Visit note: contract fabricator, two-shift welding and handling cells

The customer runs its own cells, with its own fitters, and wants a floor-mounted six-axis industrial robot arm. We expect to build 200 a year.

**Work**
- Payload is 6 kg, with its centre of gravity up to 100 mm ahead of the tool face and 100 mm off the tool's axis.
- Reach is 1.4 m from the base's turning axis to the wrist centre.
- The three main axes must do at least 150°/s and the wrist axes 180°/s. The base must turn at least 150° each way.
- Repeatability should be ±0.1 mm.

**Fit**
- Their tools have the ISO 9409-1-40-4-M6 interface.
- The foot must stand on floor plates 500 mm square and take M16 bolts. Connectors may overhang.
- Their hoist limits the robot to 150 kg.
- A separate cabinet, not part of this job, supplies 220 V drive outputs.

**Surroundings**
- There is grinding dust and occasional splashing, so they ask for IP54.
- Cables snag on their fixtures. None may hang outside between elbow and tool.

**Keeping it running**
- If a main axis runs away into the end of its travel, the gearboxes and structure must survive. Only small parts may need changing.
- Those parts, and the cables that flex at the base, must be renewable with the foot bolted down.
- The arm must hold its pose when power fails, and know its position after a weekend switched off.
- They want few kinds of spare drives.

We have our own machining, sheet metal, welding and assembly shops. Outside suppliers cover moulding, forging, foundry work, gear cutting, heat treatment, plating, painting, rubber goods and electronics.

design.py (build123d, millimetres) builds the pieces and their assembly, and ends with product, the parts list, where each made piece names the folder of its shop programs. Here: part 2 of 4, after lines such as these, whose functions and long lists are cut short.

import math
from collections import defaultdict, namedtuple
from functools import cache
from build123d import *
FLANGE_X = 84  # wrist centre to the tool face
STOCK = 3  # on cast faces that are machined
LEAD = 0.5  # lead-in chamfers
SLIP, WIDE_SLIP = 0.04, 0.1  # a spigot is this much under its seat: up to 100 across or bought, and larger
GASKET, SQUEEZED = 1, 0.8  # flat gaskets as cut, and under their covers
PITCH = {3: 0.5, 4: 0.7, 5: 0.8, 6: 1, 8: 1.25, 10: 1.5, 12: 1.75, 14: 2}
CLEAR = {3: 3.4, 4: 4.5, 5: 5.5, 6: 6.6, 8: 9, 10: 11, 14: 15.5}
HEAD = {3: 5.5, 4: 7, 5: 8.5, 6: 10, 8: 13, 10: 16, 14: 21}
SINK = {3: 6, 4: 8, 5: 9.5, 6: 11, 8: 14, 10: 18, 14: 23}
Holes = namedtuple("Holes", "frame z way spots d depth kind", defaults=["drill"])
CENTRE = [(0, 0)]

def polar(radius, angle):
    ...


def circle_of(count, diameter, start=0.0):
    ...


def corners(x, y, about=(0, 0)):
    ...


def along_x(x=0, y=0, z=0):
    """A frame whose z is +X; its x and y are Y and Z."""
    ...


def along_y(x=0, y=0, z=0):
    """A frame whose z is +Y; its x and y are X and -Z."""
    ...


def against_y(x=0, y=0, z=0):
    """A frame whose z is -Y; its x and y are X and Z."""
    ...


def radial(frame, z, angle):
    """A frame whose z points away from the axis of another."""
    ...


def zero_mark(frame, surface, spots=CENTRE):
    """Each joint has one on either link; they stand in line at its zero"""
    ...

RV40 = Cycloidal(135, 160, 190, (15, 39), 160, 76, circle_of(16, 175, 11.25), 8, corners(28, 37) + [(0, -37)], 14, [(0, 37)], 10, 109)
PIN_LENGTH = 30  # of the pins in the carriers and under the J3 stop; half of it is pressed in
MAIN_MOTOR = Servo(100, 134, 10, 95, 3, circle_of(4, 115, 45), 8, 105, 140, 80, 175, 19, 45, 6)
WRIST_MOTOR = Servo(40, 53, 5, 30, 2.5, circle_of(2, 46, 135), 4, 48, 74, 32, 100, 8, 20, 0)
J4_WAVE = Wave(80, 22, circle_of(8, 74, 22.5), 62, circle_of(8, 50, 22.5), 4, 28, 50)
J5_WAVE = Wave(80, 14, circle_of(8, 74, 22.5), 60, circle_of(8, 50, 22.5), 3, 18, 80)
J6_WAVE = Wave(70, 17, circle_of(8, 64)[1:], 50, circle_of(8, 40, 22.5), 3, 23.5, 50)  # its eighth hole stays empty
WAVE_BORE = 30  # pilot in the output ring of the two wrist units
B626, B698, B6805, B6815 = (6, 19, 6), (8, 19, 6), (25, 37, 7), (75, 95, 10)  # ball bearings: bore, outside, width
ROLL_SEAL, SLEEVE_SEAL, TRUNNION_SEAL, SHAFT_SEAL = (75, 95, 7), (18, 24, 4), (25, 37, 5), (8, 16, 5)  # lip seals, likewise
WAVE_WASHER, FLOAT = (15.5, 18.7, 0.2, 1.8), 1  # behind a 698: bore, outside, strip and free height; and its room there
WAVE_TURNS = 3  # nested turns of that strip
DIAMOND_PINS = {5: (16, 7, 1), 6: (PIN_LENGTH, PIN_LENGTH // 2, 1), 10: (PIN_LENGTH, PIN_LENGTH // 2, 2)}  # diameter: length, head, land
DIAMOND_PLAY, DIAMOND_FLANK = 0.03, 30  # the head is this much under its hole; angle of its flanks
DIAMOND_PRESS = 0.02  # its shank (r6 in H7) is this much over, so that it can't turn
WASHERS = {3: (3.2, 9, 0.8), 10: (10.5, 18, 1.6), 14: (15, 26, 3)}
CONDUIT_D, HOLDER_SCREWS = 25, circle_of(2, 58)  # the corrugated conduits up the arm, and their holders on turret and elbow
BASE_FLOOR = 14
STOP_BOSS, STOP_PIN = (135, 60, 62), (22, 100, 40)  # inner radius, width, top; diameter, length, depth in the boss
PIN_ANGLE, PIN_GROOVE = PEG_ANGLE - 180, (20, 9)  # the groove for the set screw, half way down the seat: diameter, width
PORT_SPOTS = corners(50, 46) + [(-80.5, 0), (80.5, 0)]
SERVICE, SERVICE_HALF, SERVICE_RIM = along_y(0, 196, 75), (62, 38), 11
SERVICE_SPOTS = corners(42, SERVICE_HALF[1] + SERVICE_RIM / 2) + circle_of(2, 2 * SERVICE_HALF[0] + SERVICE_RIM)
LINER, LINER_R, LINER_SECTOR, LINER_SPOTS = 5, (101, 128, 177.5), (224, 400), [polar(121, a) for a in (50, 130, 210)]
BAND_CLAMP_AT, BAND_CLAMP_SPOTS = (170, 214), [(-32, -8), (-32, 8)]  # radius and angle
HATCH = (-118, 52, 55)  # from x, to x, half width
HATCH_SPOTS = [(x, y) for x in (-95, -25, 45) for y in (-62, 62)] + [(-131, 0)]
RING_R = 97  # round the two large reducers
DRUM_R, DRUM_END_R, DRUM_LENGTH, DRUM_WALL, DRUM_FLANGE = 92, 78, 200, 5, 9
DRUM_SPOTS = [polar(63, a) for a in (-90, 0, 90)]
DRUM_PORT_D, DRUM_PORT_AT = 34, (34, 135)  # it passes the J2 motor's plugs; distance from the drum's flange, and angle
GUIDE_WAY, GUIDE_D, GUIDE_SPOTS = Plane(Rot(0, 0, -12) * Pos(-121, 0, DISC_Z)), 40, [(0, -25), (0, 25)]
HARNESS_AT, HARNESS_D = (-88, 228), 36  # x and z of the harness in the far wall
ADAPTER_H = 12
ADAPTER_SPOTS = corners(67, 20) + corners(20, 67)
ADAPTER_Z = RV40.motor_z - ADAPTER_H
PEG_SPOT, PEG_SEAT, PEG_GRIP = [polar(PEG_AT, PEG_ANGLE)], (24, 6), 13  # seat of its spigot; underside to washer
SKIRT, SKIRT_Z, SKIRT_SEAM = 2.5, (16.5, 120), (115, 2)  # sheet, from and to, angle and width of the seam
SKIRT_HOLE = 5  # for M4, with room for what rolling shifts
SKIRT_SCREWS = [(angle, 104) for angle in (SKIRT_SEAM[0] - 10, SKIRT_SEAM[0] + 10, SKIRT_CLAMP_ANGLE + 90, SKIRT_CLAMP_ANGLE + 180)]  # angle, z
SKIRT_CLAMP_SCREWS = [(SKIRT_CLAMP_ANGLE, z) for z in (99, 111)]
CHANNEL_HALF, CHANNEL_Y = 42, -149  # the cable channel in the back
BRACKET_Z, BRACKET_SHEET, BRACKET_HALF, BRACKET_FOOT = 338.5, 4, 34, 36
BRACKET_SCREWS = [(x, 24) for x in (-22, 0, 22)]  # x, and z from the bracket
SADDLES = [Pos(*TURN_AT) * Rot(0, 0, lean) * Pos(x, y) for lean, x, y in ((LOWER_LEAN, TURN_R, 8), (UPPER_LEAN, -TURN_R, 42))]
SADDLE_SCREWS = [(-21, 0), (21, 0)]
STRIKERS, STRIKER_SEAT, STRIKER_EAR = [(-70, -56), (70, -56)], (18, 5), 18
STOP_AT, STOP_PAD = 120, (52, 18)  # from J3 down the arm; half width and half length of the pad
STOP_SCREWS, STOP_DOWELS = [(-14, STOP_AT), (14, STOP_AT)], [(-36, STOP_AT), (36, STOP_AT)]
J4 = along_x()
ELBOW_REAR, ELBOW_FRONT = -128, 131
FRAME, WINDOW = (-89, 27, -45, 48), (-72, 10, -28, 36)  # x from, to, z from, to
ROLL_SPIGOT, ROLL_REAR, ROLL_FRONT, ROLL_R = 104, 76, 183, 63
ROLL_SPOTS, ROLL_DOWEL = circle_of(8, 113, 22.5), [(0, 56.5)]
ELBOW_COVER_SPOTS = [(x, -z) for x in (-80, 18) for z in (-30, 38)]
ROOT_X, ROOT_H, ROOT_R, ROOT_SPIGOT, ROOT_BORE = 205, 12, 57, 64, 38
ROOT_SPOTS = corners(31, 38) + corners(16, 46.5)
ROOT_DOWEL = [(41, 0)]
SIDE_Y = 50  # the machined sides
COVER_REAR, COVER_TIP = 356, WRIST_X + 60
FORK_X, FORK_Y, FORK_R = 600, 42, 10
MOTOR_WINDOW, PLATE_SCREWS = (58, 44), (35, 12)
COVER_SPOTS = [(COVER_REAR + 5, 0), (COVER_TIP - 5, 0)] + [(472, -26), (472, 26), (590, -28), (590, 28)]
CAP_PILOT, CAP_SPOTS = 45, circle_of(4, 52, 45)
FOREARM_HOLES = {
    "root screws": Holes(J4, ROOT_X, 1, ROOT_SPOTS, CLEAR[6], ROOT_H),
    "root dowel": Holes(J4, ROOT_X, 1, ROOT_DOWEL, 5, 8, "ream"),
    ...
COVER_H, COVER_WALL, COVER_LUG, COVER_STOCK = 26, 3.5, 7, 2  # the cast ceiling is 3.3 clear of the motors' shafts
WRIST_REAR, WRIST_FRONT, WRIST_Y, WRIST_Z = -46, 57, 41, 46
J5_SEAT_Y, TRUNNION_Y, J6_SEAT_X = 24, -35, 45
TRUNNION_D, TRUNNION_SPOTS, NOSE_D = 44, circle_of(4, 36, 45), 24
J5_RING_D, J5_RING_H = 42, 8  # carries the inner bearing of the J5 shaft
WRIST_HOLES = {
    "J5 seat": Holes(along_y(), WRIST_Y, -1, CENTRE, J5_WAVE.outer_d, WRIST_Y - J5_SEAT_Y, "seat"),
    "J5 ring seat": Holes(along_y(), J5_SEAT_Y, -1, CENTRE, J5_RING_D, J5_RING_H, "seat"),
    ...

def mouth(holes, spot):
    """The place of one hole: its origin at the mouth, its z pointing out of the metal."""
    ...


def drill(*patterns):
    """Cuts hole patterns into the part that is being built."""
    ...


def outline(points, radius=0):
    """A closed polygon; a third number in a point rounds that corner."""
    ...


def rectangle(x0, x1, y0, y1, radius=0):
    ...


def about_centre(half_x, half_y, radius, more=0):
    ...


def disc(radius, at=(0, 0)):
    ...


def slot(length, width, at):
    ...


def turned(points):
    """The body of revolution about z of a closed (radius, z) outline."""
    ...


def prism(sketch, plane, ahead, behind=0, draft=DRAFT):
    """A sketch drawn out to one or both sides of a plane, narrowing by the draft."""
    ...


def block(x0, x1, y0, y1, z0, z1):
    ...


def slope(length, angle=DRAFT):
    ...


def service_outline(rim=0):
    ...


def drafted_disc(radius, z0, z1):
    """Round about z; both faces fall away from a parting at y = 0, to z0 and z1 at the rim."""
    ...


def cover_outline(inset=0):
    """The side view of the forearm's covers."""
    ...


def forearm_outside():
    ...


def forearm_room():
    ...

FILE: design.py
ROOT_SEAT = (8, 31, 4)  # milled seats of the root screws: from y, from z, cutter radius


def make_forearm():
    y, z, r = ROOT_SEAT
    flange = ROOT_X + ROOT_H
    with BuildPart() as part:
        add(forearm_outside())
        add(forearm_room(), mode=Mode.SUBTRACT)
        add([block(COVER_REAR - 5, 800, SIDE_Y, 70, -50, 50), block(COVER_REAR - 5, 800, -70, -SIDE_Y, -50, 50)], mode=Mode.SUBTRACT)
        extrude(Plane.XY * rectangle(FORK_X, 800, -FORK_Y, FORK_Y, FORK_R), amount=50, both=True, mode=Mode.SUBTRACT)
        r_spigot, end = (ROOT_SPIGOT - SLIP) / 2, ROOT_X - 3
        add(J4 * turned([(0, 190), (70, 190), (70, ROOT_X), (r_spigot, ROOT_X), (r_spigot, end + LEAD), (r_spigot - LEAD, end), (0, end)]), mode=Mode.SUBTRACT)
        for s in (1, -1):
            for up in (1, -1):
                extrude(Plane.XY.offset(up * z) * rectangle(flange, flange + 2 * r + 2, s * y, s * 70, r), amount=up * 30, mode=Mode.SUBTRACT)
        drill(*FOREARM_HOLES.values())
    return part.part


@cache
def forearm_cover_outside():
    """In the plane of the forearm's side; z stands out from it."""
    with BuildPart() as part:
        add(prism(cover_outline(), Plane.XY.offset(-COVER_STOCK), COVER_H + COVER_STOCK))
        fillet(part.edges().group_by(Axis.Z)[-1], 5)
        for (x, y), (dx, dy) in zip(COVER_SPOTS, [(-1, 0), (1, 0), (0, -1), (0, 1), (0, -1), (0, 1)]):  # scallops for the screw heads
            x0, x1, y0, y1 = x + min(dx, 0) * 12, x + max(dx, 0) * 12, y + min(dy, 0) * 12, y + max(dy, 0) * 12
            add(prism(rectangle(x0 - 4.4, x1 + 4.4, y0 - 4.4, y1 + 4.4, 4.3), Plane.XY.offset(COVER_H + 1), 0, COVER_H - COVER_LUG, 2), mode=Mode.SUBTRACT)
    return part.part


@cache
def forearm_cover_room():
    with BuildPart() as part:
        add(prism(cover_outline(COVER_WALL), Plane.XY.offset(-COVER_STOCK), COVER_H + COVER_STOCK - COVER_WALL))
        fillet(part.edges().group_by(Axis.Z)[-1], 2)
        add([Pos(*spot) * turned([(0, -3), (6.5, -3), (8, COVER_H), (0, COVER_H)]) for spot in COVER_SPOTS], mode=Mode.SUBTRACT)
    return part.part


COVER_HOLES = {
    "screws": Holes(Plane.XY, 0, 1, COVER_SPOTS, CLEAR[3], COVER_LUG + 2),
    "screw heads": Holes(Plane.XY, COVER_LUG + 2, -1, COVER_SPOTS, 6.5, 2, "sink"),
}


def make_forearm_cover():
    with BuildPart() as part:
        add(forearm_cover_outside())
        add(forearm_cover_room(), mode=Mode.SUBTRACT)
        split(bisect_by=Plane.XY, keep=Keep.TOP)
        drill(*COVER_HOLES.values())
    return part.part


@cache
def wrist_outside():
    side = WRIST_Y + 2
    with BuildPart() as part:
        profile = outline([(WRIST_REAR - 1, -WRIST_Z - 1, 12), (WRIST_FRONT + 3, -WRIST_Z - 1, 6), (WRIST_FRONT + 3, WRIST_Z + 1, 6),
                           (WRIST_REAR - 1, WRIST_Z + 1, 12)])
        add(prism(profile, Plane.XZ, side, side))
        r = J5_WAVE.outer_d / 2 - 2.5
        add(along_y() * turned([(0, side + 1), (r + 0.5, side + 1), (r, J5_SEAT_Y + 2, 2), (0, J5_SEAT_Y + 2)]), mode=Mode.SUBTRACT)
    return part.part


WRIST_CHAMBER = Holes(along_y(), J5_SEAT_Y, -1, CENTRE, 40, J5_SEAT_Y + 19, "bore")


def make_wrist_body():
    with BuildPart() as part:
        add(wrist_outside())
        add(block(-80, WRIST_FRONT, -WRIST_Y, WRIST_Y, -60, 60), mode=Mode.INTERSECT)
        drill(WRIST_CHAMBER, *WRIST_HOLES.values())
    return part.part


DRUM_CAP_SPOTS = circle_of(4, 134, 45)
DRUM_HOLES = {
    "screws": Holes(Plane.XY, 0, 1, DRUM_SPOTS, CLEAR[6], DRUM_FLANGE + 2),
    "screw heads": Holes(Plane.XY, DRUM_FLANGE + 2, -1, DRUM_SPOTS, 14, 2, "sink"),
    "cap screws": Holes(Plane.XY, DRUM_LENGTH, -1, DRUM_CAP_SPOTS, 4, 10, "tap"),
}


def drum_slot(width, beyond, z0, z1):
    """The way of the J2 cables is open to the flange, so that the drum slides off them and their bush; z is the drum's radius."""
    return prism(disc(width / 2) + rectangle(0, DRUM_PORT_AT[0] + beyond, -width / 2, width / 2), Plane.XY.offset(z0), z1 - z0, draft=0)


@cache
def drum_outside():
    end = DRUM_LENGTH + 5
    with BuildPart() as part:
        add(turned([(0, -5), (DRUM_R, -5), (DRUM_R, 50, 300), (DRUM_END_R + 4, DRUM_LENGTH - 30, 100), (DRUM_END_R - 1.5, end), (0, end)]))
        add(drafted_disc(DRUM_R + 2, -2, DRUM_LENGTH + 2), mode=Mode.INTERSECT)
    return part.part


@cache
def drum_room():
    inside, end = DRUM_R - DRUM_WALL, DRUM_END_R - DRUM_WALL
    with BuildPart() as part:
        add(turned([(0, -30), (71, -30), (71, DRUM_FLANGE + 1), (inside, DRUM_FLANGE + 1, 1.5), (inside, 50, 300), (end + 4, DRUM_LENGTH - 30, 100),
                    (end - 1, DRUM_LENGTH - 4), (end - 1, DRUM_LENGTH + 30), (0, DRUM_LENGTH + 30)]))
        for angle in (-90, 0, 90):  # lugs for its own screws
            add(Rot(0, 0, angle) * prism(rectangle(55, 85, -9, 9, 8), Plane.XY.offset(-STOCK - 3), DRUM_FLANGE + STOCK + 4, draft=0), mode=Mode.SUBTRACT)
        for k in range(4):  # lugs for the cap's screws
            lug = prism(rectangle(61, 100, -7, 7, 6), Plane.XY.offset(DRUM_LENGTH - 18), 24, draft=0)
            add(Rot(0, 0, 45 + 90 * k) * lug, mode=Mode.SUBTRACT)
        add(radial(Plane.XY, *DRUM_PORT_AT) * drum_slot(DRUM_PORT_D, 10, 60, DRUM_R + 5) & drum_outside())
    return part.part


def make_shoulder_drum():
    with BuildPart() as part:
        add(drum_outside())
        add(drum_room(), mode=Mode.SUBTRACT)
        add(block(-120, 120, -120, 120, 0, DRUM_LENGTH), mode=Mode.INTERSECT)
        drill(*DRUM_HOLES.values())
    return part.part


# A round piece: where it starts along z, its outside steps (diameter, end), where its bore starts, and the bore's steps.
Round = namedtuple("Round", "start outside bore_start inside edge", defaults=[None, (), LEAD])


def step_line(start, steps, sign, edge):
    """(radius, z) along a row of steps, with a chamfer on each outer corner; sign is 1 for an outside and -1 for a bore."""
    points, z = [], start
    for k, (d, end) in enumerate(steps):
        r = d / 2
        before = sign * (r - steps[k - 1][0] / 2) if k else edge + 1
        after = sign * (r - steps[k + 1][0] / 2) if k + 1 < len(steps) else edge + 1
        points += [(r - sign * edge, z), (r, z + edge)] if before > edge else [(r, z)]
        points += [(r, end - edge), (r - sign * edge, end)] if after > edge else [(r, end)]
        z = end
    return points


def round_lines(piece):
    """The outside and the bore of a round piece, both in rising z."""
    outside = step_line(piece.start, piece.outside, 1, piece.edge)
    if not piece.inside:
        return outside, []
    bore = step_line(piece.bore_start, piece.inside, -1, piece.edge)
    if piece.bore_start > piece.start:  # blind
        bore[:2] = [(0, piece.bore_start), (bore[1][0], piece.bore_start)]
    return outside, bore


def round_body(piece):
    outside, bore = round_lines(piece)
    start, end = (0, piece.start), (0, piece.outside[-1][1])
    return turned([*outside, *(bore[::-1] or [end]), *([] if bore and bore[0][0] else [start])])


def cross_hole(z, outside, inside, size):
    """The thread of a set screw, from +x toward the axis."""
    return Holes(radial(Plane.XY, z, 0), outside, -1, CENTRE, size, outside - inside, "tap")


ADAPTER = Round(ADAPTER_Z, [(RV40.pilot - WIDE_SLIP, RV40.motor_z)], ADAPTER_Z, [(MAIN_MOTOR.pilot, RV40.motor_z)])
ADAPTER_HOLES = {
    "screws": Holes(Plane.XY, RV40.motor_z, -1, ADAPTER_SPOTS, CLEAR[6], ADAPTER_H),
    "motor screws": Holes(Plane.XY, RV40.motor_z, -1, MAIN_MOTOR.spots, 8, ADAPTER_H, "tap"),
}


def make_motor_adapter():
    with BuildPart() as part:
        add(round_body(ADAPTER))
        drill(*ADAPTER_HOLES.values())
    return part.part


BUFFER = (19.2, 30, 20)  # the peg's sleeve: bore before it is stretched on, outside, length
PEG = Round(-BUFFER[2] - 5, [(20, -4), (36, 0), (PEG_SEAT[0] - SLIP, PEG_SEAT[1] - 0.3)])
PEG_HOLES = {"screw": Holes(Plane.XY, PEG.outside[-1][1], -1, CENTRE, 10, 18.5, "tap")}
PIN = Round(0, [(STOP_PIN[0] - SLIP, STOP_PIN[1])], edge=1)
PIN_HOLES = {"puller": Holes(Plane.XY, STOP_PIN[1], -1, CENTRE, 8, 14, "tap")}
STRIKER_D, STRIKER_FOOT, STRIKER_H = 22, (30, 3), 18
STRIKER = Round(0.3 - STRIKER_SEAT[1], [(STRIKER_SEAT[0] - SLIP, 0), STRIKER_FOOT, (STRIKER_D, STRIKER_H)], 0.3 - STRIKER_SEAT[1], [(CLEAR[10], STRIKER_H)])


def make_stop_pin():
    root, width = PIN_GROOVE
    with BuildPart() as part:
        add(round_body(PIN))
        add(tube(root, STOP_PIN[0], (STOP_PIN[2] - width) / 2, (STOP_PIN[2] + width) / 2), mode=Mode.SUBTRACT)
        drill(*PIN_HOLES.values())
    return part.part


def make_striker_sleeve():
    with BuildPart() as part:
        add(round_body(STRIKER))
    return part.part


def make_stop_peg():
    with BuildPart() as part:
        add(round_body(PEG))
        drill(*PEG_HOLES.values())
    return part.part


GUIDE_FLANGE, GUIDE_FLAT, GUIDE_SLIT = 3, 22, 8  # the flat clears the turret's ring; by its slit it goes over the cables after their plugs are through
GUIDE = Round(-GUIDE_FLANGE, [(60, 0), (GUIDE_D - 0.2, 22)], -GUIDE_FLANGE, [(GUIDE_D - 6, 22)], 0.8)
GUIDE_HOLES = {"screws": Holes(Plane.XY, 0, -1, GUIDE_SPOTS, CLEAR[4], GUIDE_FLANGE)}


def make_guide_tube():
    with BuildPart() as part:
        add(round_body(GUIDE))
        add([block(GUIDE_FLAT, 40, -40, 40, -10, 10), block(0, 40, -GUIDE_SLIT / 2, GUIDE_SLIT / 2, -10, 30)], mode=Mode.SUBTRACT)
        drill(*GUIDE_HOLES.values())
    return part.part


# J4: z is the elbow's x
PINION_TEETH, WHEEL_TEETH, MODULE, BACKLASH = 20, 36, 1, 0.06
GEAR_CENTRES = MODULE * (PINION_TEETH + WHEEL_TEETH) / 2
J4_MOTOR = Plane((GEAR_CENTRES, 0, ROLL_REAR), x_dir=(0, -1, 0), z_dir=(0, 0, -1))  # in the roll housing
J4_SEAT = ROLL_REAR + 28  # of the strain wave unit; its crossed roller bearing and the 6815 stand 55 apart
J4_OUTPUT = J4_SEAT + J4_WAVE.length
J4_INPUT = (19, 25, J4_SEAT - 18)  # the unit's hollow input: bore, outside, rear end
ROLL_BEARING_X = ROLL_FRONT - ROLL_SEAL[2] - B6815[2]
ROLL_SCREW_X = ROLL_FRONT - 7
ROLL_WALL = 8
SLEEVE_SEAL_X = ROLL_REAR + ROLL_WALL - SLEEVE_SEAL[2]
ROLL = Round(ROLL_REAR, [(ROLL_SPIGOT - 2, ELBOW_FRONT - 24), (ROLL_SPIGOT - WIDE_SLIP, ELBOW_FRONT), (2 * ROLL_R, ROLL_FRONT)], SLEEVE_SEAL_X,
             [(SLEEVE_SEAL[1], ROLL_REAR + ROLL_WALL), (66, J4_SEAT), (J4_WAVE.outer_d, J4_SEAT + 4), (89, ROLL_BEARING_X), (B6815[1] - 0.02, ROLL_FRONT)])
ROLL_HOLES = {
    "screws": Holes(Plane.XY, ROLL_FRONT, -1, ROLL_SPOTS, CLEAR[5], ROLL_FRONT - ELBOW_FRONT),
    "screw heads": Holes(Plane.XY, ROLL_FRONT, -1, ROLL_SPOTS, SINK[5], ROLL_FRONT - ROLL_SCREW_X, "sink"),
    "unit screws": Holes(Plane.XY, J4_SEAT, -1, J4_WAVE.outer_spots, 3, 9.5, "tap"),
    "pinion room": Holes(J4_MOTOR, 0, -1, CENTRE, 24, 22, "bore"),
    "motor pilot": Holes(J4_MOTOR, 0, -1, CENTRE, WRIST_MOTOR.pilot, 3, "seat"),
    "motor screws": Holes(J4_MOTOR, 0, -1, WRIST_MOTOR.spots, 4, 10, "tap"),
    "dowel": Holes(Plane.XY, ELBOW_FRONT, 1, ROLL_DOWEL, 4, 6, "ream"),
    "sleeve way": Holes(Plane.XY, ROLL_REAR, 1, CENTRE, J4_INPUT[0], SLEEVE_SEAL_X - ROLL_REAR),
    "J4 grease plugs": Holes(Plane.XY, ROLL_REAR, 1, [(-24, -12), (-24, 12)], 8, ROLL_WALL + 2, "tap"),  # reached through the elbow's window
    "zero mark": zero_mark(radial(Plane.XY, ROLL_FRONT - 10, 0), ROLL_R),
}


def make_roll_housing():
    with BuildPart() as part:
        add(round_body(ROLL))
        drill(*ROLL_HOLES.values())
    return part.part


COLLAR_R, SHAFT_WEB_X = 60, J4_OUTPUT + 8
SLEEVE_D, SLEEVE_FLANGE, SLEEVE_SPOTS = 18, 3, circle_of(2, 30)
# The shaft slides through the 6815 (g6) and comes out by hand: the reducer alone locates it.
J4_SHAFT = Round(J4_OUTPUT - 2, [(B6815[0] - 0.015, ROLL_FRONT + 1), (2 * COLLAR_R, ROOT_X)], J4_OUTPUT - 2,
                 [(J4_WAVE.inner_d, J4_OUTPUT), (SLEEVE_D, SHAFT_WEB_X), (ROOT_SPIGOT, ROOT_X)])
J4_SHAFT_HOLES = {
    "unit screws": Holes(Plane.XY, J4_OUTPUT, 1, J4_WAVE.inner_spots, CLEAR[4], SHAFT_WEB_X - J4_OUTPUT),
    "sleeve screws": Holes(Plane.XY, J4_OUTPUT, 1, SLEEVE_SPOTS, 3, SHAFT_WEB_X - J4_OUTPUT, "tap"),
    "root screws": Holes(Plane.XY, ROOT_X, -1, ROOT_SPOTS, 6, 15, "tap"),
    "root dowel": Holes(Plane.XY, ROOT_X, -1, ROOT_DOWEL, 5, 9, "ream"),
    "zero mark": zero_mark(radial(Plane.XY, ROLL_FRONT + 8, 0), COLLAR_R),
}


def make_j4_shaft():
    with BuildPart() as part:
        add(round_body(J4_SHAFT))
        drill(*J4_SHAFT_HOLES.values())
    return part.part


SLEEVE_END = SHAFT_WEB_X + SLEEVE_FLANGE
SLEEVE = Round(ROLL_REAR + 2, [(SLEEVE_D - 0.1, SHAFT_WEB_X), (40, SLEEVE_END)], ROLL_REAR + 2, [(14.5, SLEEVE_END)], 0.4)
SLEEVE_HOLES = {"screws": Holes(Plane.XY, SLEEVE_END, -1, SLEEVE_SPOTS, CLEAR[3], SLEEVE_FLANGE)}


def make_j4_sleeve():
    with BuildPart() as part:
        add(round_body(SLEEVE))
        drill(*SLEEVE_HOLES.values())
    return part.part


def tooth_half_angle(teeth, radius, backlash):
    """Of an involute tooth of 20 degrees, at a radius."""
    pitch = MODULE * teeth / 2
    base = pitch * math.cos(math.radians(20))
    involute = lambda r: math.tan(a := math.acos(min(base / r, 1))) - a
    return math.degrees((math.pi * MODULE / 2 - backlash) / (2 * pitch) + involute(pitch) - involute(radius))


def gear_outline(teeth, flank):
    """flank: (radius, half angle) at points from the root to the tip."""
    with BuildSketch() as sketch:
        with BuildLine():
            for k in range(teeth):
                a, after = 360 * k / teeth, 360 * (k + 1) / teeth
                rising, falling = [polar(r, a - h) for r, h in flank], [polar(r, a + h) for r, h in flank[::-1]]
                Spline(rising)
                Line(rising[-1], falling[0])
                Spline(falling)
                Line(falling[-1], polar(flank[0][0], after - flank[0][1]))
        make_face()
    return sketch.sketch


def spur_outline(teeth):
    radii = [MODULE * (teeth / 2 + h) for h in (-1.25, -0.6, 0, 0.5, 1)]
    return gear_outline(teeth, [(r, tooth_half_angle(teeth, r, BACKLASH)) for r in radii])


# Gears: z from the end of the hub; hub diameter and length, face width, bore, set screw
Gear = namedtuple("Gear", "teeth hub_d hub width bore screw")
PINION, WHEEL = Gear(PINION_TEETH, 16, 7, 10, WRIST_MOTOR.shaft_d, 3), Gear(WHEEL_TEETH, 32, 8, 8, J4_INPUT[1], 4)


def gear_blank(gear):
    end = gear.hub + gear.width
    return Round(0, [(gear.hub_d, gear.hub), (MODULE * (gear.teeth + 2), end)], 0, [(gear.bore, end)], 0.3)


def gear_screw(gear):
    return cross_hole(gear.hub / 2, gear.hub_d / 2, gear.bore / 2 - 1.7, gear.screw)


def spur_gear(gear):
    with BuildPart() as part:
        add(round_body(gear_blank(gear)))
        gaps = disc(gear.teeth * MODULE) - spur_outline(gear.teeth)
        extrude(Plane.XY.offset(gear.hub) * gaps, amount=gear.width, dir=(0, 0, 1), mode=Mode.SUBTRACT)
        drill(gear_screw(gear))
    return part.part


def make_j4_pinion():
    return spur_gear(PINION)


def make_j4_wheel():
    return spur_gear(WHEEL)


# Wrist: z runs outward from the wrist centre
FLANGE_H, SIDE_FLANGE_D = 3, 59
SIDE_END = SIDE_Y + FLANGE_H
MITRE_BACK = 20  # mounting distance of the mitre gears
NOSE_START = MITRE_BACK + 2
J5_NOSE = FORK_Y - 2
J6_UNIT_X = J6_SEAT_X + 4
J6_OUTPUT = J6_UNIT_X + J6_WAVE.length
TRUNNION_END = SIDE_END + 2
CHEEK_BEARING_Y = TRUNNION_END - 0.5 - B6805[2]
BELT_Y, BELT_WIDTH, TOOTH_WIDTH = 63, 9, 10
SHAFT_END = BELT_Y + TOOTH_WIDTH / 2


# The 698 bearings are pressed on their shafts and slide into their seats (H7). On the J5 and J6 shafts, which an end screw clamps,
# one bearing stands against its shoulder and the other floats on a wave washer, which takes up the tolerances and preloads both with 50 N,
# more than the wave generator's thrust.
SHOULDER_D, CROSS_SEAL_Y, J5_SEAL_Y = 14, NOSE_START + B698[2] + 1, SIDE_END - SHAFT_SEAL[2]
J5_CARRIER = Round(J5_NOSE, [(WAVE_BORE - SLIP, SIDE_Y), (SIDE_FLANGE_D, SIDE_END)], J5_NOSE,
                   [(B698[1], J5_NOSE + B698[2] + FLOAT), (SHOULDER_D, J5_SEAL_Y), (SHAFT_SEAL[1], SIDE_END)], 0.3)
J5_CARRIER_HOLES = {"screws": Holes(Plane.XY, SIDE_END, -1, J5_WAVE.inner_spots, CLEAR[3], FLANGE_H)}
# The J5 shaft has a bearing on either side of its wave generator: the inner one, a 626, is pressed into this ring.
# Its seat is cut H7, and closes to K7 when the ring is pressed into the wrist body
J5_INNER_Y = J5_SEAT_Y - B626[2]
J5_RING = Round(J5_SEAT_Y - J5_RING_H, [(J5_RING_D + 0.04, J5_SEAT_Y)], J5_SEAT_Y - J5_RING_H, [(SHOULDER_D, J5_INNER_Y), (B626[1], J5_SEAT_Y)], 0.3)
J6_CARRIER = Round(NOSE_START, [(NOSE_D, J6_SEAT_X), (J6_WAVE.outer_d - SLIP, J6_UNIT_X)], NOSE_START,
                   [(B698[1], NOSE_START + B698[2]), (SHOULDER_D, J6_UNIT_X - B698[2] - FLOAT), (B698[1], J6_UNIT_X)], 0.3)
J6_CARRIER_HOLES = {"screws": Holes(Plane.XY, J6_UNIT_X, -1, J6_WAVE.outer_spots, CLEAR[3], J6_UNIT_X - J6_SEAT_X)}
# The 6805 floats on the trunnion (g6, clear of the shoulder): the J5 reducer alone locates the wrist. A lip seal runs between it and the fork.
TRUNNION = Round(NOSE_START, [(NOSE_D - SLIP, -TRUNNION_Y), (TRUNNION_D, FLANGE_H - TRUNNION_Y), (28, FORK_Y - 1), (B6805[0] - 0.015, TRUNNION_END)], NOSE_START,
                 [(B698[1], NOSE_START + B698[2]), (SHAFT_SEAL[1], CROSS_SEAL_Y + SHAFT_SEAL[2]), (SHOULDER_D, TRUNNION_END - B698[2]),
                  (B698[1], TRUNNION_END)], 0.3)
TRUNNION_HOLES = {"screws": Holes(Plane.XY, FLANGE_H - TRUNNION_Y, -1, TRUNNION_SPOTS, CLEAR[3], FLANGE_H)}
CAP_END = TRUNNION_END + 0.5
BEARING_CAP = Round(FORK_Y, [(CAP_PILOT - SLIP, SIDE_Y), (SIDE_FLANGE_D, SIDE_END), (44, CAP_END)], FORK_Y,
                    [(B6805[1] - 0.02, CHEEK_BEARING_Y + B6805[2]), (34, CAP_END)], 0.3)
BEARING_CAP_HOLES = {"screws": Holes(Plane.XY, SIDE_END, -1, CAP_SPOTS, CLEAR[3], FLANGE_H)}


def make_j5_bearing_ring():
    with BuildPart() as part:
        add(round_body(J5_RING))
    return part.part

def make_j5_carrier():
    with BuildPart() as part:
        add(round_body(J5_CARRIER))
        drill(*J5_CARRIER_HOLES.values())
    return part.part


def make_j6_carrier():
    with BuildPart() as part:
        add(round_body(J6_CARRIER))
        drill(*J6_CARRIER_HOLES.values())
    return part.part


def make_trunnion():
    with BuildPart() as part:
        add(round_body(TRUNNION))
        drill(*TRUNNION_HOLES.values())
    return part.part


def make_bearing_cap():
    with BuildPart() as part:
        add(round_body(BEARING_CAP))
        drill(*BEARING_CAP_HOLES.values())
    return part.part


SHAFT_D, SHAFT_COLLAR, FLAT_AT = 8, 10.5, 3.5  # FLAT_AT: from the axis to the flats
J5_HUB, J6_HUB = J5_NOSE - 2 - J5_SEAT_Y, 15  # lengths of the wave generators' hubs
WAVE_HUB_END = J6_UNIT_X + J6_HUB
DRAW = 0.3  # a shaft ends this far short, so that its end screw clamps the hub


def wrist_shaft(start, nose, journal_end, end, pilot=()):
    """Its journal is ground to k5; its ends slide into their hubs."""
    seat = SHAFT_D - 0.03
    return Round(start, [*pilot, (seat, nose - 2), (SHAFT_COLLAR, nose), (SHAFT_D + 0.005, journal_end), (seat, end)], edge=0.3)


def shaft_flats(shaft):
    """From and to of the flat at each end."""
    *_, start, collar, _, journal_end, end = shaft.start, *[z for _, z in shaft.outside]
    return [(start, collar - 0.5), (journal_end + 0.5, end)]


J5_SHAFT = wrist_shaft(J5_INNER_Y + DRAW, J5_NOSE, TRUNNION_END, SHAFT_END, [(B626[0] - 0.01, J5_SEAT_Y + DRAW)])
CROSS_SHAFT = wrist_shaft(8, NOSE_START, TRUNNION_END, SHAFT_END)
J6_SHAFT = wrist_shaft(8, NOSE_START, J6_UNIT_X, WAVE_HUB_END - DRAW)
J5_SHAFT_HOLES = {"end screw": Holes(Plane.XY, J5_SHAFT.start, 1, CENTRE, 3, 8, "tap")}


def flatted_shaft(shaft):
    with BuildPart() as part:
        add(round_body(shaft))
        add([block(FLAT_AT, 6, -5, 5, *span) for span in shaft_flats(shaft)], mode=Mode.SUBTRACT)
    return part.part


def make_j5_shaft():
    with BuildPart() as part:
        add(flatted_shaft(J5_SHAFT))
        drill(*J5_SHAFT_HOLES.values())
    return part.part


def make_cross_shaft():
    return flatted_shaft(CROSS_SHAFT)


J6_SHAFT_HOLES = {"end screw": Holes(Plane.XY, WAVE_HUB_END - DRAW, -1, CENTRE, 3, 8, "tap")}


def make_j6_shaft():
    with BuildPart() as part:
        add(flatted_shaft(J6_SHAFT))
        drill(*J6_SHAFT_HOLES.values())
    return part.part


# Between the two inner rings, it carries the end screw's pull from the wave generator to the shaft's collar, past the balls.
J6_SPACER = Round(NOSE_START + B698[2], [(SHAFT_COLLAR + 0.5, J6_UNIT_X - B698[2])], NOSE_START + B698[2], [(SHAFT_D + 0.1, J6_UNIT_X - B698[2])], 0.2)


def make_j6_spacer():
    with BuildPart() as part:
        add(round_body(J6_SPACER))
    return part.part


# Pulleys for HTD 5M belts; each groove is one arc between two tip radii
PULLEY_TEETH, PULLEY_D, GROOVE_W, GROOVE_DEPTH, TIP_R, RIM_D = 18, 27.5, 3.1, 2.15, 0.5, 32
TEETH_FROM = BELT_Y - TOOTH_WIDTH / 2
MOTOR_PULLEY = Round(TEETH_FROM, [(PULLEY_D, SHAFT_END), (RIM_D, SHAFT_END + 1.5)], TEETH_FROM, [(SHAFT_D, SHAFT_END + 1.5)], 0.3)
SHAFT_PULLEY = Round(TRUNNION_END, [(SHAFT_COLLAR, TEETH_FROM - 1.5), (RIM_D, TEETH_FROM), (PULLEY_D, SHAFT_END)], TRUNNION_END, [(SHAFT_D, SHAFT_END)], 0.3)
PULLEY_SCREW = cross_hole(BELT_Y, PULLEY_D / 2, SHAFT_D / 2 - 1, 3)
GROOVE_AT = PULLEY_D / 2 - GROOVE_DEPTH + GROOVE_W / 2


def groove_side(clear=0):
    """One side of the groove on +x, or a line that far clear of it: where its tip radius leaves the rim, and where it meets the groove."""
    rim, groove = PULLEY_D / 2 - TIP_R, GROOVE_W / 2 + TIP_R
    x = (rim**2 - groove**2 + GROOVE_AT**2) / (2 * GROOVE_AT)
    centre = Vector(x, math.sqrt(rim**2 - x**2))
    return [centre + toward.normalized() * (TIP_R + clear) for toward in (centre, Vector(GROOVE_AT, 0) - centre)]


def pulley(blank):
    with BuildPart() as part:
        add(round_body(blank))
        tip, flank = groove_side()
        with BuildSketch(mode=Mode.PRIVATE) as groove:
            with BuildLine():
                Polyline((RIM_D / 2, 0), (RIM_D / 2, tip.Y), tip)
                RadiusArc(tip, flank, TIP_R)
                RadiusArc(flank, (GROOVE_AT - GROOVE_W / 2, 0), -GROOVE_W / 2)
                mirror(about=Plane.XZ)
            make_face()
        with BuildSketch(Plane.XY.offset(TEETH_FROM)):
            with PolarLocations(0, PULLEY_TEETH):
                add(groove.sketch)
        extrude(amount=TOOTH_WIDTH, mode=Mode.SUBTRACT)
        drill(PULLEY_SCREW)
    return part.part


def make_motor_pulley():
    return pulley(MOTOR_PULLEY)


def make_shaft_pulley():
    return pulley(SHAFT_PULLEY)


# The tool face is ISO 9409-1-40-4-M6
TOOL_FLANGE = Round(J6_OUTPUT - 2, [(WAVE_BORE - SLIP, J6_OUTPUT), (50, FLANGE_X)], FLANGE_X - 6, [(25, FLANGE_X)], 0.3)
TOOL_FLANGE_HOLES = {
    "screws": Holes(Plane.XY, FLANGE_X, -1, J6_WAVE.inner_spots, CLEAR[3], FLANGE_X - J6_OUTPUT),
    "screw heads": Holes(Plane.XY, FLANGE_X, -1, J6_WAVE.inner_spots, SINK[3], 3.5, "sink"),
    "tool threads": Holes(Plane.XY, FLANGE_X, -1, circle_of(4, 40, 45), 6, FLANGE_X - J6_OUTPUT, "tap"),
    "tool pin": Holes(Plane.XY, FLANGE_X, -1, [(0, 20)], 6, 7, "ream"),
    "zero mark": zero_mark(radial(Plane.XY, J6_OUTPUT + 4, -90), 25),
}


def make_tool_flange():
    with BuildPart() as part:
        add(round_body(TOOL_FLANGE))
        drill(*TOOL_FLANGE_HOLES.values())
    return part.part


# ================================================================ flat pieces
# MIL-DTL-5015 sockets, two of shell size 28 and one of 24: place, hole, half pitch of the screws, half width of the flange
Socket = namedtuple("Socket", "at hole screws half")
SIGNAL, POWER, MAIN_POWER = SOCKETS = Socket((-49, 0), 42, 19.85, 25.4), Socket((4, 0), 42, 19.85, 25.4), Socket((53, 0), 36, 17.45, 22.2)
SOCKET_SPOTS = [spot for socket in SOCKETS for spot in corners(socket.screws, socket.screws, socket.at)]
BOARD, BOARD_AT = (42, 74, 1.6), (-96, 0)  # under the turret cover
BOARD_SPOTS, BOARD_PLUG, HOLDER_SPOTS = corners(16.5, 32.5), (-12, 0), [(-2.5, -23.2), (9.5, 23.2)]
STANDOFF_D, STANDOFF_H = 4.2, 12
# On the elbow's cover a clamping frame grips the cables that go in; over it a bridge carries the conduit, with the wrist's couplers under it
ELBOW_ENTRY, BRIDGE_SHEET, BRIDGE_H, BRIDGE_HALF = (-41, 0), 2, 75, 36.5
CLAMP_FRAME, CLAMP_INSERT, CLAMP_FRAME_H, CLAMP_FRAME_AT = (23, 31), (17, 19), 12, (ELBOW_ENTRY[0], -4)  # half sizes, height, place
CLAMP_FRAME_SCREWS = circle_of(2, 50, 90)
CLINCH_NUT = (5.4, 7.9, 2)  # shank, body, height
PORT_PLATE, COVER_SHEET, MOTOR_PLATE = 4, 3, (86, 40, 5)
PORT_HOLES = {
    "socket screws": Holes(Plane.XY, 0, 1, SOCKET_SPOTS, 3, PORT_PLATE, "tap"),
    "earth screw": Holes(Plane.XY, 0, 1, [(POWER.at[0], -33)], 4, PORT_PLATE, "tap"),
}
STANDOFF_HOLES = Holes(Plane.XY, 0, 1, [(BOARD_AT[0] + x, y) for x, y in BOARD_SPOTS], STANDOFF_D, COVER_SHEET)
CLINCH_HOLES = Holes(Plane(Pos(*CLAMP_FRAME_AT)), 0, 1, CLAMP_FRAME_SCREWS, CLINCH_NUT[0], COVER_SHEET)
BRIDGE_NUTS = Holes(Plane(Pos(*ELBOW_ENTRY, BRIDGE_H) * Rot(0, 0, 90)), 0, 1, HOLDER_SCREWS, CLINCH_NUT[0], BRIDGE_SHEET)
MOTOR_THREADS = Holes(Plane.XY, 0, -1, WRIST_MOTOR.spots, 4, MOTOR_PLATE[2], "tap")


def pierced(sketch, *holes):
    """holes: (spots, diameter), or a sketch."""
    with BuildSketch() as result:
        add(sketch)
        for hole in holes:
            add([disc(hole[1] / 2, spot) for spot in hole[0]] if isinstance(hole, tuple) else hole, mode=Mode.SUBTRACT)
    return result.sketch


def plate(sketch, thickness, *threads):
    with BuildPart() as part:
        extrude(sketch, amount=thickness)
        drill(*threads)
    return part.part


def port_outline():
    return pierced(rectangle(-86, 86, -52, 52, 8), (PORT_SPOTS, CLEAR[5]))


def connector_plate_flat():
    return pierced(port_outline(), *[([socket.at], socket.hole) for socket in SOCKETS])


def make_connector_plate():
    return plate(connector_plate_flat(), PORT_PLATE, *PORT_HOLES.values())


def connector_gasket_flat():
    return pierced(port_outline(), rectangle(-75, 75, -41, 41, 8))


def make_connector_gasket():
    return plate(connector_gasket_flat(), GASKET)


def socket_flange(socket):
    return pierced(rectangle(-socket.half, socket.half, -socket.half, socket.half, 5), (corners(socket.screws, socket.screws), CLEAR[3]))


def socket_gasket_flat(socket):
    return pierced(socket_flange(socket), (CENTRE, socket.hole))


def make_socket_gasket():
    return plate(socket_gasket_flat(POWER), GASKET)


def make_main_socket_gasket():
    return plate(socket_gasket_flat(MAIN_POWER), GASKET)


def floor_liner_flat():
    """A ring for the band's inner run, and a sector for its bend and outer run."""
    (bore, ring, rim), (start, end) = LINER_R, LINER_SECTOR
    with BuildSketch() as sketch:
        with BuildLine():
            ThreePointArc(polar(rim, start), polar(rim, (start + end) / 2), polar(rim, end))
            Line(polar(rim, end), polar(ring, end))
            ThreePointArc(polar(ring, end), polar(ring, (start + end) / 2 + 180), polar(ring, start))
            Line(polar(ring, start), polar(rim, start))
        make_face()
        fillet(sketch.vertices(), 4)
    return pierced(sketch.sketch, disc(bore), (LINER_SPOTS, CLEAR[4]))


def make_floor_liner():
    return plate(floor_liner_flat(), LINER)


SKIRT_START, SKIRT_ARC = SKIRT_SEAM[0] + SKIRT_SEAM[1] / 2, 360 - SKIRT_SEAM[1]


def make_cable_skirt():
    """Rolled from a strip, it springs onto the turret's ring by its open seam, and keeps the band from the reducer's flange and screw heads.
    Its deburred lower edge runs inside the liner's bore, below the band."""
    with BuildPart() as part:
        revolve(Rot(0, 0, SKIRT_START) * (Plane.XZ * rectangle(RING_R, RING_R + SKIRT, *SKIRT_Z)), Axis.Z, SKIRT_ARC)
        drill(*[Holes(radial(Plane.XY, z, angle), RING_R - 1, 1, CENTRE, SKIRT_HOLE, SKIRT + 2) for angle, z in SKIRT_SCREWS + SKIRT_CLAMP_SCREWS])
    return part.part


def turret_cover_flat():
    return pierced(rectangle(-139, 64, -69, 69, 10), (HATCH_SPOTS, CLEAR[5]))


def make_turret_cover():
    return plate(turret_cover_flat(), COVER_SHEET, STANDOFF_HOLES)


def turret_gasket_flat():
    return pierced(turret_cover_flat(), rectangle(HATCH[0] - 4, HATCH[1] + 2, -HATCH[2], HATCH[2], 10))


def make_turret_gasket():
    return plate(turret_gasket_flat(), GASKET)


def elbow_cover_flat():
    opening = Pos(*CLAMP_FRAME_AT) * about_centre(*CLAMP_INSERT, 5, -2)
    return pierced(rectangle(FRAME[0] + 2, FRAME[1] - 2, 2 - FRAME[3], -2 - FRAME[2], 10), (ELBOW_COVER_SPOTS, CLEAR[4]), opening)


def make_elbow_cover():
    return plate(elbow_cover_flat(), COVER_SHEET, CLINCH_HOLES)


BRIDGE_X, BRIDGE_FEET, BRIDGE_Y = (FRAME[0] + FRAME[1]) / 2, (FRAME[1] - FRAME[0]) / 2 - 2, (-45, 37)  # middle, half length, from y and to y


def make_conduit_bridge():
    """A hat section, open above and below for the fingers; the cover's screws hold it."""
    t, leg = BRIDGE_SHEET, BRIDGE_HALF
    side = [(leg, BRIDGE_H, t), (leg, 0, 2 * t), (BRIDGE_FEET, 0, 0), (BRIDGE_FEET, t, 0), (leg + t, t, t), (leg + t, BRIDGE_H + t, 2 * t)]
    hat = outline([*side, *[(-x, z, r) for x, z, r in side[::-1]]])
    with BuildPart() as part:
        extrude(Pos(BRIDGE_X, 0) * rectangle(-BRIDGE_FEET, BRIDGE_FEET, *BRIDGE_Y, 6), amount=BRIDGE_H + t)
        extrude(against_y(BRIDGE_X) * hat, amount=60, both=True, mode=Mode.INTERSECT)
        drill(Holes(Plane.XY, 0, 1, ELBOW_COVER_SPOTS, CLEAR[4], t), Holes(Plane.XY, BRIDGE_H, 1, [ELBOW_ENTRY], HARNESS_D, t), BRIDGE_NUTS)
    return part.part


def service_cover_flat():
    return pierced(service_outline(SERVICE_RIM), (SERVICE_SPOTS, CLEAR[5]))


def make_service_cover():
    return plate(service_cover_flat(), COVER_SHEET)


def service_gasket_flat():
    return pierced(service_cover_flat(), service_outline())


def make_service_gasket():
    return plate(service_gasket_flat(), GASKET)


def drum_cap_flat():
    return pierced(disc(DRUM_END_R - 1.5), (DRUM_CAP_SPOTS, CLEAR[4]))


def make_drum_cap():
    return plate(drum_cap_flat(), COVER_SHEET)


def drum_gasket_flat():
    return pierced(drum_cap_flat(), disc(DRUM_END_R - DRUM_WALL - 2) - [disc(6, spot) for spot in DRUM_CAP_SPOTS])


def make_drum_gasket():
    return plate(drum_gasket_flat(), GASKET)


def forearm_gasket_flat():
    window = cover_outline(COVER_WALL) - [disc(6.5, spot) for spot in COVER_SPOTS]
    return pierced(cover_outline(), window, (COVER_SPOTS, CLEAR[3]))


def make_forearm_gasket():
    return plate(forearm_gasket_flat(), GASKET)


def motor_plate_flat():
    """Its slots let the motor slide to tension the belt."""
    slots = [slot(3, CLEAR[4], spot) for spot in corners(*PLATE_SCREWS)]
    return pierced(rectangle(-MOTOR_PLATE[0] / 2, MOTOR_PLATE[0] / 2, -MOTOR_PLATE[1] / 2, MOTOR_PLATE[1] / 2, 3), (CENTRE, WRIST_MOTOR.pilot + 0.3), *slots)


def make_motor_plate():
    with BuildPart() as part:
        extrude(motor_plate_flat(), amount=-MOTOR_PLATE[2])
        drill(MOTOR_THREADS)
    return part.part


SADDLE_THREADS = [Holes(Plane(saddle), 0, 1, SADDLE_SCREWS, 4, BRACKET_SHEET, "tap") for saddle in SADDLES]


def bracket_outline(bottom):
    """It stands across the channel, and widens over the rear rib."""
    wing = [(BRACKET_HALF, -108), (58, -66), (48, -52), (-38, -64), (-76, -102), (-66, -116), (-BRACKET_HALF, -116)]
    return outline([(-BRACKET_HALF, bottom, 0), (BRACKET_HALF, bottom, 0), *wing], 5)


def make_harness_bracket():
    t, neck = BRACKET_SHEET, CHANNEL_Y + 3 * BRACKET_SHEET
    foot = outline([(neck, 0), (neck, t), (CHANNEL_Y + t, t, t), (CHANNEL_Y + t, BRACKET_FOOT), (CHANNEL_Y, BRACKET_FOOT), (CHANNEL_Y, 0, 2 * t)])
    with BuildPart() as part:
        extrude(bracket_outline(neck), amount=t)
        extrude(Plane.YZ * foot, amount=BRACKET_HALF, both=True)
        drill(Holes(against_y(0, CHANNEL_Y), 0, -1, BRACKET_SCREWS, CLEAR[4], t), *SADDLE_THREADS)
    return part.part


# The J3 stop, about the axis of J3: a bar, its finger, and the finger's head, which points at the axis and has a pad on either side
FINGER_PLATE, FINGER_W, FINGER_X, FINGER_BAR = 25, 10, 55, (-48, 14)  # the bar's end and half width
FINGER_ANGLE, FINGER_TIP, FINGER_SEAT = 55, 77, 14.5
FINGER_PAD = (15, 4)  # square, thick
FINGER_HOLES = {
    "screws": Holes(Plane.XY, FINGER_PLATE, -1, STOP_SCREWS, CLEAR[10], FINGER_PLATE),
    "screw heads": Holes(Plane.XY, FINGER_PLATE, -1, STOP_SCREWS, SINK[10], FINGER_PLATE - FINGER_SEAT, "sink"),
    "dowels": Holes(Plane.XY, FINGER_PLATE, -1, STOP_DOWELS, 10, FINGER_PLATE, "ream"),
}


def stop_finger_flat():
    (end, half), tilt = FINGER_BAR, math.radians(FINGER_ANGLE)
    outer, inner = [(Rot(0, 0, FINGER_ANGLE) * Pos(FINGER_TIP, side * FINGER_W / 2)).position for side in (-1, 1)]
    knuckle = lambda tip, x: (x, tip.Y + (x - tip.X) * math.tan(tilt), 4)
    near, far = FINGER_X - FINGER_W / 2, FINGER_X + FINGER_W / 2
    return outline([(end, STOP_AT - half), (near, STOP_AT - half, 5), knuckle(inner, near), (inner.X, inner.Y, 1), (outer.X, outer.Y, 1), knuckle(outer, far),
                    (far, STOP_AT - 2), (far - half - 2, STOP_AT + half), (end, STOP_AT + half)], 4)


def make_stop_finger():
    return plate(stop_finger_flat(), FINGER_PLATE, *FINGER_HOLES.values())


# The J1 band: its cables from the top down, each in a pocket of one rubber sleeve
MAIN_CABLE, ELBOW_CABLE, THIN_CABLE, LEAD_WIRE = 7, 6, 5, 3  # power-and-brake cables of J1 and J2, and of J3; the motors' other cables; battery and earth
BAND_CABLES, BAND_WALL, BAND_WEB = [LEAD_WIRE, MAIN_CABLE, THIN_CABLE, ELBOW_CABLE, *[THIN_CABLE] * 8, MAIN_CABLE], 1, 0.25
BAND_LEVELS = [BAND_WALL + d / 2 + sum(below + BAND_WEB for below in BAND_CABLES[k + 1:]) for k, d in enumerate(BAND_CABLES)]
BAND_T, BAND_H, BAND_Z = MAIN_CABLE + 2 * BAND_WALL, BAND_LEVELS[0] + LEAD_WIRE / 2 + BAND_WALL, BASE_FLOOR + LINER
# A jaw at each end squeezes the sleeve by 1 onto every cable, until its heel seats. x runs outward from the band's middle, and z up from the floor.
CLAMP_GAP, JAW_T, JAW_W = BAND_T - 1, 8, 20
CLAMP_HALF, CLAMP_FOOT, CLAMP_TOE = 16, 39, 23  # the bracket's half width and foot, and where the jaw's toe hooks into the foot
HEEL_Z = LINER + BAND_H + 0.5
CLAMP_TOP, CLAMP_SCREWS = HEEL_Z + 8, [(y, HEEL_Z + 4) for y in (-5, 5)]
CLAMP_THREADS = Holes(along_x(CLAMP_GAP / 2), 0, 1, CLAMP_SCREWS, 4, BRACKET_SHEET, "tap")
JAW_HOLES = Holes(along_x(-CLAMP_GAP / 2 - JAW_T), 0, 1, [(z, JAW_W / 2 + y) for y, z in CLAMP_SCREWS], CLEAR[4], JAW_T + CLAMP_GAP)
SKIRT_JAW_HOLES = Holes(along_x(CLAMP_GAP + JAW_T), 0, -1, [(z - BASE_FLOOR, JAW_W / 2) for _, z in SKIRT_CLAMP_SCREWS], CLEAR[4], JAW_T + CLAMP_GAP)


def clamp_foot(end):
    """The foot of the bracket, as far as end."""
    toe = rectangle(-CLAMP_TOE, JAW_T + 0.4 - CLAMP_TOE, -JAW_W / 2 - 0.2, JAW_W / 2 + 0.2)
    return pierced(rectangle(-CLAMP_FOOT, end, -CLAMP_HALF, CLAMP_HALF, 2), toe, (BAND_CLAMP_SPOTS, CLEAR[5]))


def make_harness_clamp():
    t, inside = BRACKET_SHEET, CLAMP_GAP / 2
    side = outline([(-CLAMP_FOOT, 0), (inside + t, 0, 2 * t), (inside + t, CLAMP_TOP), (inside, CLAMP_TOP), (inside, t, t), (-CLAMP_FOOT, t)])
    with BuildPart() as part:
        extrude(Plane.XZ * side, amount=CLAMP_HALF, both=True)
        extrude(clamp_foot(inside + 2 * t), amount=CLAMP_TOP, mode=Mode.INTERSECT)
        fillet(part.edges().filter_by(Axis.X).group_by(Axis.Z)[-1], 2)
        drill(CLAMP_THREADS)
    return part.part


def clamp_jaw_flat():
    face, back, t = -CLAMP_GAP / 2, -CLAMP_GAP / 2 - JAW_T, BRACKET_SHEET
    return outline([(face, t, 1), (face, HEEL_Z), (-face, HEEL_Z), (-face, CLAMP_TOP), (back, CLAMP_TOP), (back, t + JAW_T, 4), (-CLAMP_TOE, t + JAW_T, 3),
                    (-CLAMP_TOE, 0.5), (JAW_T - CLAMP_TOE, 0.5), (JAW_T - CLAMP_TOE, t)], 0.5)


def make_clamp_jaw():
    return plate(clamp_jaw_flat(), JAW_W, JAW_HOLES)


def skirt_clamp_flat():
    """x runs outward from the skirt. It is open below, and comes down over the band with the turret."""
    top, back = SKIRT_Z[1] - 1 - BASE_FLOOR, CLAMP_GAP + JAW_T
    return outline([(CLAMP_GAP, LINER + 1, 2), (back, LINER + 1, 2), (back, top, 2), (0, top), (0, HEEL_Z), (CLAMP_GAP, HEEL_Z, 2)], 0.5)


def make_skirt_clamp():
    return plate(skirt_clamp_flat(), JAW_W, SKIRT_JAW_HOLES)


def make_battery_board():
    return plate(pierced(rectangle(-BOARD[0] / 2, BOARD[0] / 2, -BOARD[1] / 2, BOARD[1] / 2), (BOARD_SPOTS, 3.2), (HOLDER_SPOTS, 2.6)), BOARD[2])


# ================================================================ bought parts, by their outside sizes
def tube(bore, outside, z0, z1):
    return turned([(bore / 2, z0), (outside / 2, z0), (outside / 2, z1), (bore / 2, z1)])


def threads(*patterns):
    ends = lambda holes, spot: [list((mouth(holes, spot) * Pos(0, 0, z)).position) for z in (0, -holes.depth)]
    return [dict(zip(("from", "to"), ends(h, spot)), male=False, d=h.d, pitch=PITCH[h.d]) for h in patterns for spot in h.spots]


def hex_socket(across, top, depth):
    return prism(outline(circle_of(6, across / math.cos(math.radians(30)))), Plane.XY.offset(top), 0, depth, 0)


def make_cap_screw(d, length):
    r, head, tip = d / 2, HEAD[d] / 2, min(0.12 * d, 0.6)
    with BuildPart() as part:
        add(turned([(0, -length), (r - tip, -length), (r, tip - length), (r, 0), (head, 0), (head, 0.9 * d), (0.9 * head, d), (0, d)]))
        add(hex_socket({3: 2.5, 4: 3, 5: 4, 6: 5, 8: 6, 10: 8, 14: 12}[d], d, 0.55 * d), mode=Mode.SUBTRACT)
    return part.part


def make_button_screw(d, length):
    r, head, top, tip = d / 2, 0.95 * d, 0.55 * d, 0.12 * d
    with BuildPart() as part:
        add(turned([(0, -length), (r - tip, -length), (r, tip - length), (r, 0), (head, 0), (head, 0.15 * top), (0.9 * head, 0.4 * top), (0.4 * head, top),
                    (0, top)]))
        add(hex_socket({3: 2, 4: 2.5, 5: 3}[d], top, 0.6 * top), mode=Mode.SUBTRACT)
    return part.part


def make_set_screw(d, length):
    r, tip = d / 2, min(0.12 * d, 0.6)
    with BuildPart() as part:
        add(turned([(0, -length), (r - tip, -length), (r, tip - length), (r, 0), (0, 0)]))
        add(hex_socket(d / 2, 0, 0.39 * length), mode=Mode.SUBTRACT)
    return part.part


def make_dowel(d, length):
    return round_body(Round(0, [(d, length)], edge=d / 10))


def make_diamond_pin(d):
    """Its head, from z = 0, has its lands on y; its round shank is pressed in."""
    length, head, land = DIAMOND_PINS[d]
    point_y = math.sqrt((d - DIAMOND_PLAY) ** 2 - land**2) / 2 + slope(land / 2, 90 - DIAMOND_FLANK)
    point_x = slope(point_y, DIAMOND_FLANK)
    with BuildPart() as part:
        add(round_body(Round(0, [(d - DIAMOND_PLAY, head), (d + DIAMOND_PRESS, length)], edge=d / 10)))
        extrude(disc(d) - outline([(point_x, 0), (0, point_y), (-point_x, 0), (0, -point_y)]), amount=head, dir=(0, 0, 1), mode=Mode.SUBTRACT)
    return part.part


def make_washer(size):
    bore, outside, thickness = WASHERS[size]
    return tube(bore, outside, 0, thickness)


def make_wave_washer():
    """Three waves, with its nested turns as one layer; it is drawn 0.3 higher than its room."""
    bore, outside, strip, _ = WAVE_WASHER
    stack = WAVE_TURNS * strip
    rise = lambda k: (FLOAT + 0.3 - stack) * (1 - math.cos(math.radians(90 * k))) / 2
    with BuildPart() as part:
        rims = [Edge.make_spline([Vector(*polar(d / 2, 30 * k), rise(k)) for k in range(12)], periodic=True) for d in (bore, outside)]
        extrude(Face.make_surface_from_curves(*rims), amount=stack, dir=(0, 0, 1))
    return part.part


def make_o_ring(bore, cord):
    with BuildPart() as part:
        Torus((bore + cord) / 2, cord / 2)
    return part.part


def race(bearing):
    """Where the inner ring ends."""
    return bearing[0] + 0.32 * (bearing[1] - bearing[0])


def make_inner_ring(bearing):
    return round_body(Round(0, [(race(bearing), bearing[2])], 0, [(bearing[0], bearing[2])], 0.2))


def make_outer_ring(bearing):
    """With its balls and shields."""
    r, outside, width = race(bearing) / 2 + 0.03, bearing[1] / 2, bearing[2]
    land = outside - 0.16 * (bearing[1] - bearing[0])
    return turned([(r, 0.3), (land, 0.3), (land, 0), (outside - 0.2, 0), (outside, 0.2), (outside, width - 0.2), (outside - 0.2, width), (land, width),
                   (land, width - 0.3), (r, width - 0.3)])


def ball_row(bearing, play=0):
    """The balls as one ring"""
    with BuildPart() as part:
        with Locations((0, 0, bearing[2] / 2)):
            Torus((bearing[0] + bearing[1]) / 4, (bearing[1] - bearing[0]) / 7 + play)
    return part.part


def make_grooved_ring(bearing):
    with BuildPart() as part:
        add(make_inner_ring(bearing))
        add(ball_row(bearing, 0.03), mode=Mode.SUBTRACT)
    return part.part


def make_ring_with_balls(bearing):
    with BuildPart() as part:
        add([make_outer_ring(bearing), ball_row(bearing)])
    return part.part


def make_oil_seal(seal):
    """Its open side is at z = 0."""
    r, outside, width = seal[0] / 2, seal[1] / 2, seal[2]
    u, w = (outside - r) / 10, width / 7
    return turned([(outside + 0.15, 0), (outside + 0.15, width), (r + u, width), (r - 0.25, 2 * w), (r + 1.5 * u, w), (r + 3 * u, 5 * w),
                   (outside - 2 * u, 5 * w), (outside - 2 * u, 0)])


STUD = {8: 12}  # lengths of the buffers' studs


def stud(d):
    return turned([(0, -STUD[d]), (d / 2 - 0.6, -STUD[d]), (d / 2, 0.6 - STUD[d]), (d / 2, 0), (0, 0)])


def stud_thread(d):
    return [{"male": True, "d": d, "pitch": PITCH[d], "from": [0, 0, 0], "to": [0, 0, -STUD[d]]}]


def make_stud_buffer(d, height, thread):
    with BuildPart() as part:
        add([turned([(0, 0), (d / 2, 0), (d / 2, height, 2), (0, height)]), stud(thread)])
    return part.part


CENTRE_RING = 30  # keeps the grease from the bolt holes


def carrier_threads(unit):
    return Holes(Plane.XY, 0, 1, unit.bolts, unit.bolt, 23, "tap")


def case_ring_z(unit):
    return unit.flange[1] + 6


def face_ring_bore(unit):
    return unit.carrier - 9


def ring_groove(bore):
    """For an O-ring of 2 mm cord in the face z = 0."""
    r = bore / 2 - 0.3
    return [(r, 0), (r, 1.5), (r + 2.6, 1.5), (r + 2.6, 0)]


def make_carrier(unit):
    """With its cranks, discs and the inner races of the main bearings; the ways that the grease takes between them are left off"""
    r, end = (unit.carrier - SLIP) / 2, unit.length
    points = [(10.5, 0), *ring_groove(CENTRE_RING), *ring_groove(face_ring_bore(unit)), (r - LEAD, 0), (r, LEAD), (r, 20), (r + 5, 20), (r + 5, end - 12),
              (r, end - 12), (r, end)]
    with BuildPart() as part:
        add(turned([*points, (16, end), (16, 54), (10.5, 54)]))
        drill(carrier_threads(unit), Holes(Plane.XY, 0, 1, unit.dowel, unit.dowel_d, PIN_LENGTH / 2))
    return part.part


def make_case(unit):
    """With its ring of pins."""
    r, end, pilot, (z0, z1), ring = unit.carrier / 2 + 0.03, unit.length, (unit.pilot - SLIP) / 2, unit.flange, case_ring_z(unit)
    nose, root = max(unit.nose / 2, r + 3), (unit.pilot - 3) / 2
    outside = [(nose, 5), (nose, z0), (unit.flange_d / 2, z0), (unit.flange_d / 2, z1), (pilot, z1), (pilot, ring - 1.3), (root, ring - 1.3),
               (root, ring + 1.3), (pilot, ring + 1.3), (pilot, end - 1), (pilot - 1, end)]
    with BuildPart() as part:
        add(turned([(r, 5), *outside, (r, end), (r, end - 11.95), (r + 5, end - 11.95), (r + 5, 19.95), (r, 19.95)]))
        drill(Holes(Plane.XY, z0, 1, unit.case_spots, CLEAR[unit.case_screw], z1 - z0))
    return part.part


def keyed(motor, z0, z1):
    return block(0, motor.shaft_d / 2 + 2.5, -motor.key / 2, motor.key / 2, z0, z1)


INPUT_GEAR_END = 8


def make_input_gear(unit, motor):
    """Supplied with the reducer; bored for the motor's keyed shaft."""
    floor, top = unit.motor_z - motor.shaft, unit.motor_z - 6
    with BuildPart() as part:
        add(turned([(3.3, INPUT_GEAR_END), (10, INPUT_GEAR_END), (10, 55), (15.5, 55), (15.5, top), (motor.shaft_d / 2, top), (motor.shaft_d / 2, floor),
                    (3.3, floor)]))
        add(keyed(motor, floor, top), mode=Mode.SUBTRACT)
    return part.part


def motor_section(motor, notched):
    half, notch = motor.square / 2, math.hypot(*motor.spots[0]) / math.sqrt(2) - HEAD[motor.screw] / 2 - 0.7
    section = rectangle(-half, half, -half, half) & disc(motor.diagonal / 2)
    notches = [Pos(*spot) * rectangle(-20, 20, -20, 20, HEAD[motor.screw] / 2) for spot in corners(notch + 20, notch + 20)]
    return section - notches if notched else section


def plug_box(motor, which):
    """The mated plug of the power-and-brake lead or of the encoder lead: x, y and z from and to."""
    half, out = motor.square / 2, 0.15 * motor.square
    if which == "power":
        return -half - out, 2 - half, -0.25 * motor.square, -0.03 * motor.square, motor.stator + 4, motor.brake - 4
    return -half - out, 6 - motor.encoder_d / 2, 0.04 * motor.square, 0.24 * motor.square, motor.brake + 8, motor.encoder - 6


def make_stator(motor):
    core = 0.26 * motor.square
    with BuildPart() as part:
        extrude(motor_section(motor, False), amount=motor.flange)
        extrude(motor_section(motor, True), amount=motor.stator)
        add(round_body(Round(-motor.pilot_h, [(motor.pilot - SLIP, 1)], edge=0.4)))
        r = motor.shaft_d / 2 + 0.03
        add(turned([(0, -5), (r, -5), (r, motor.flange), (core + 0.4, motor.flange), (core + 0.4, motor.stator - 5), (r, motor.stator - 5),
                    (r, motor.stator), (0, motor.stator)]), mode=Mode.SUBTRACT)
        drill(Holes(Plane.XY, 0, 1, motor.spots, CLEAR[motor.screw], motor.flange))
    return part.part


def shaft_thread(motor):
    return Holes(Plane.XY, -motor.shaft, 1, CENTRE, 6, 18, "tap")
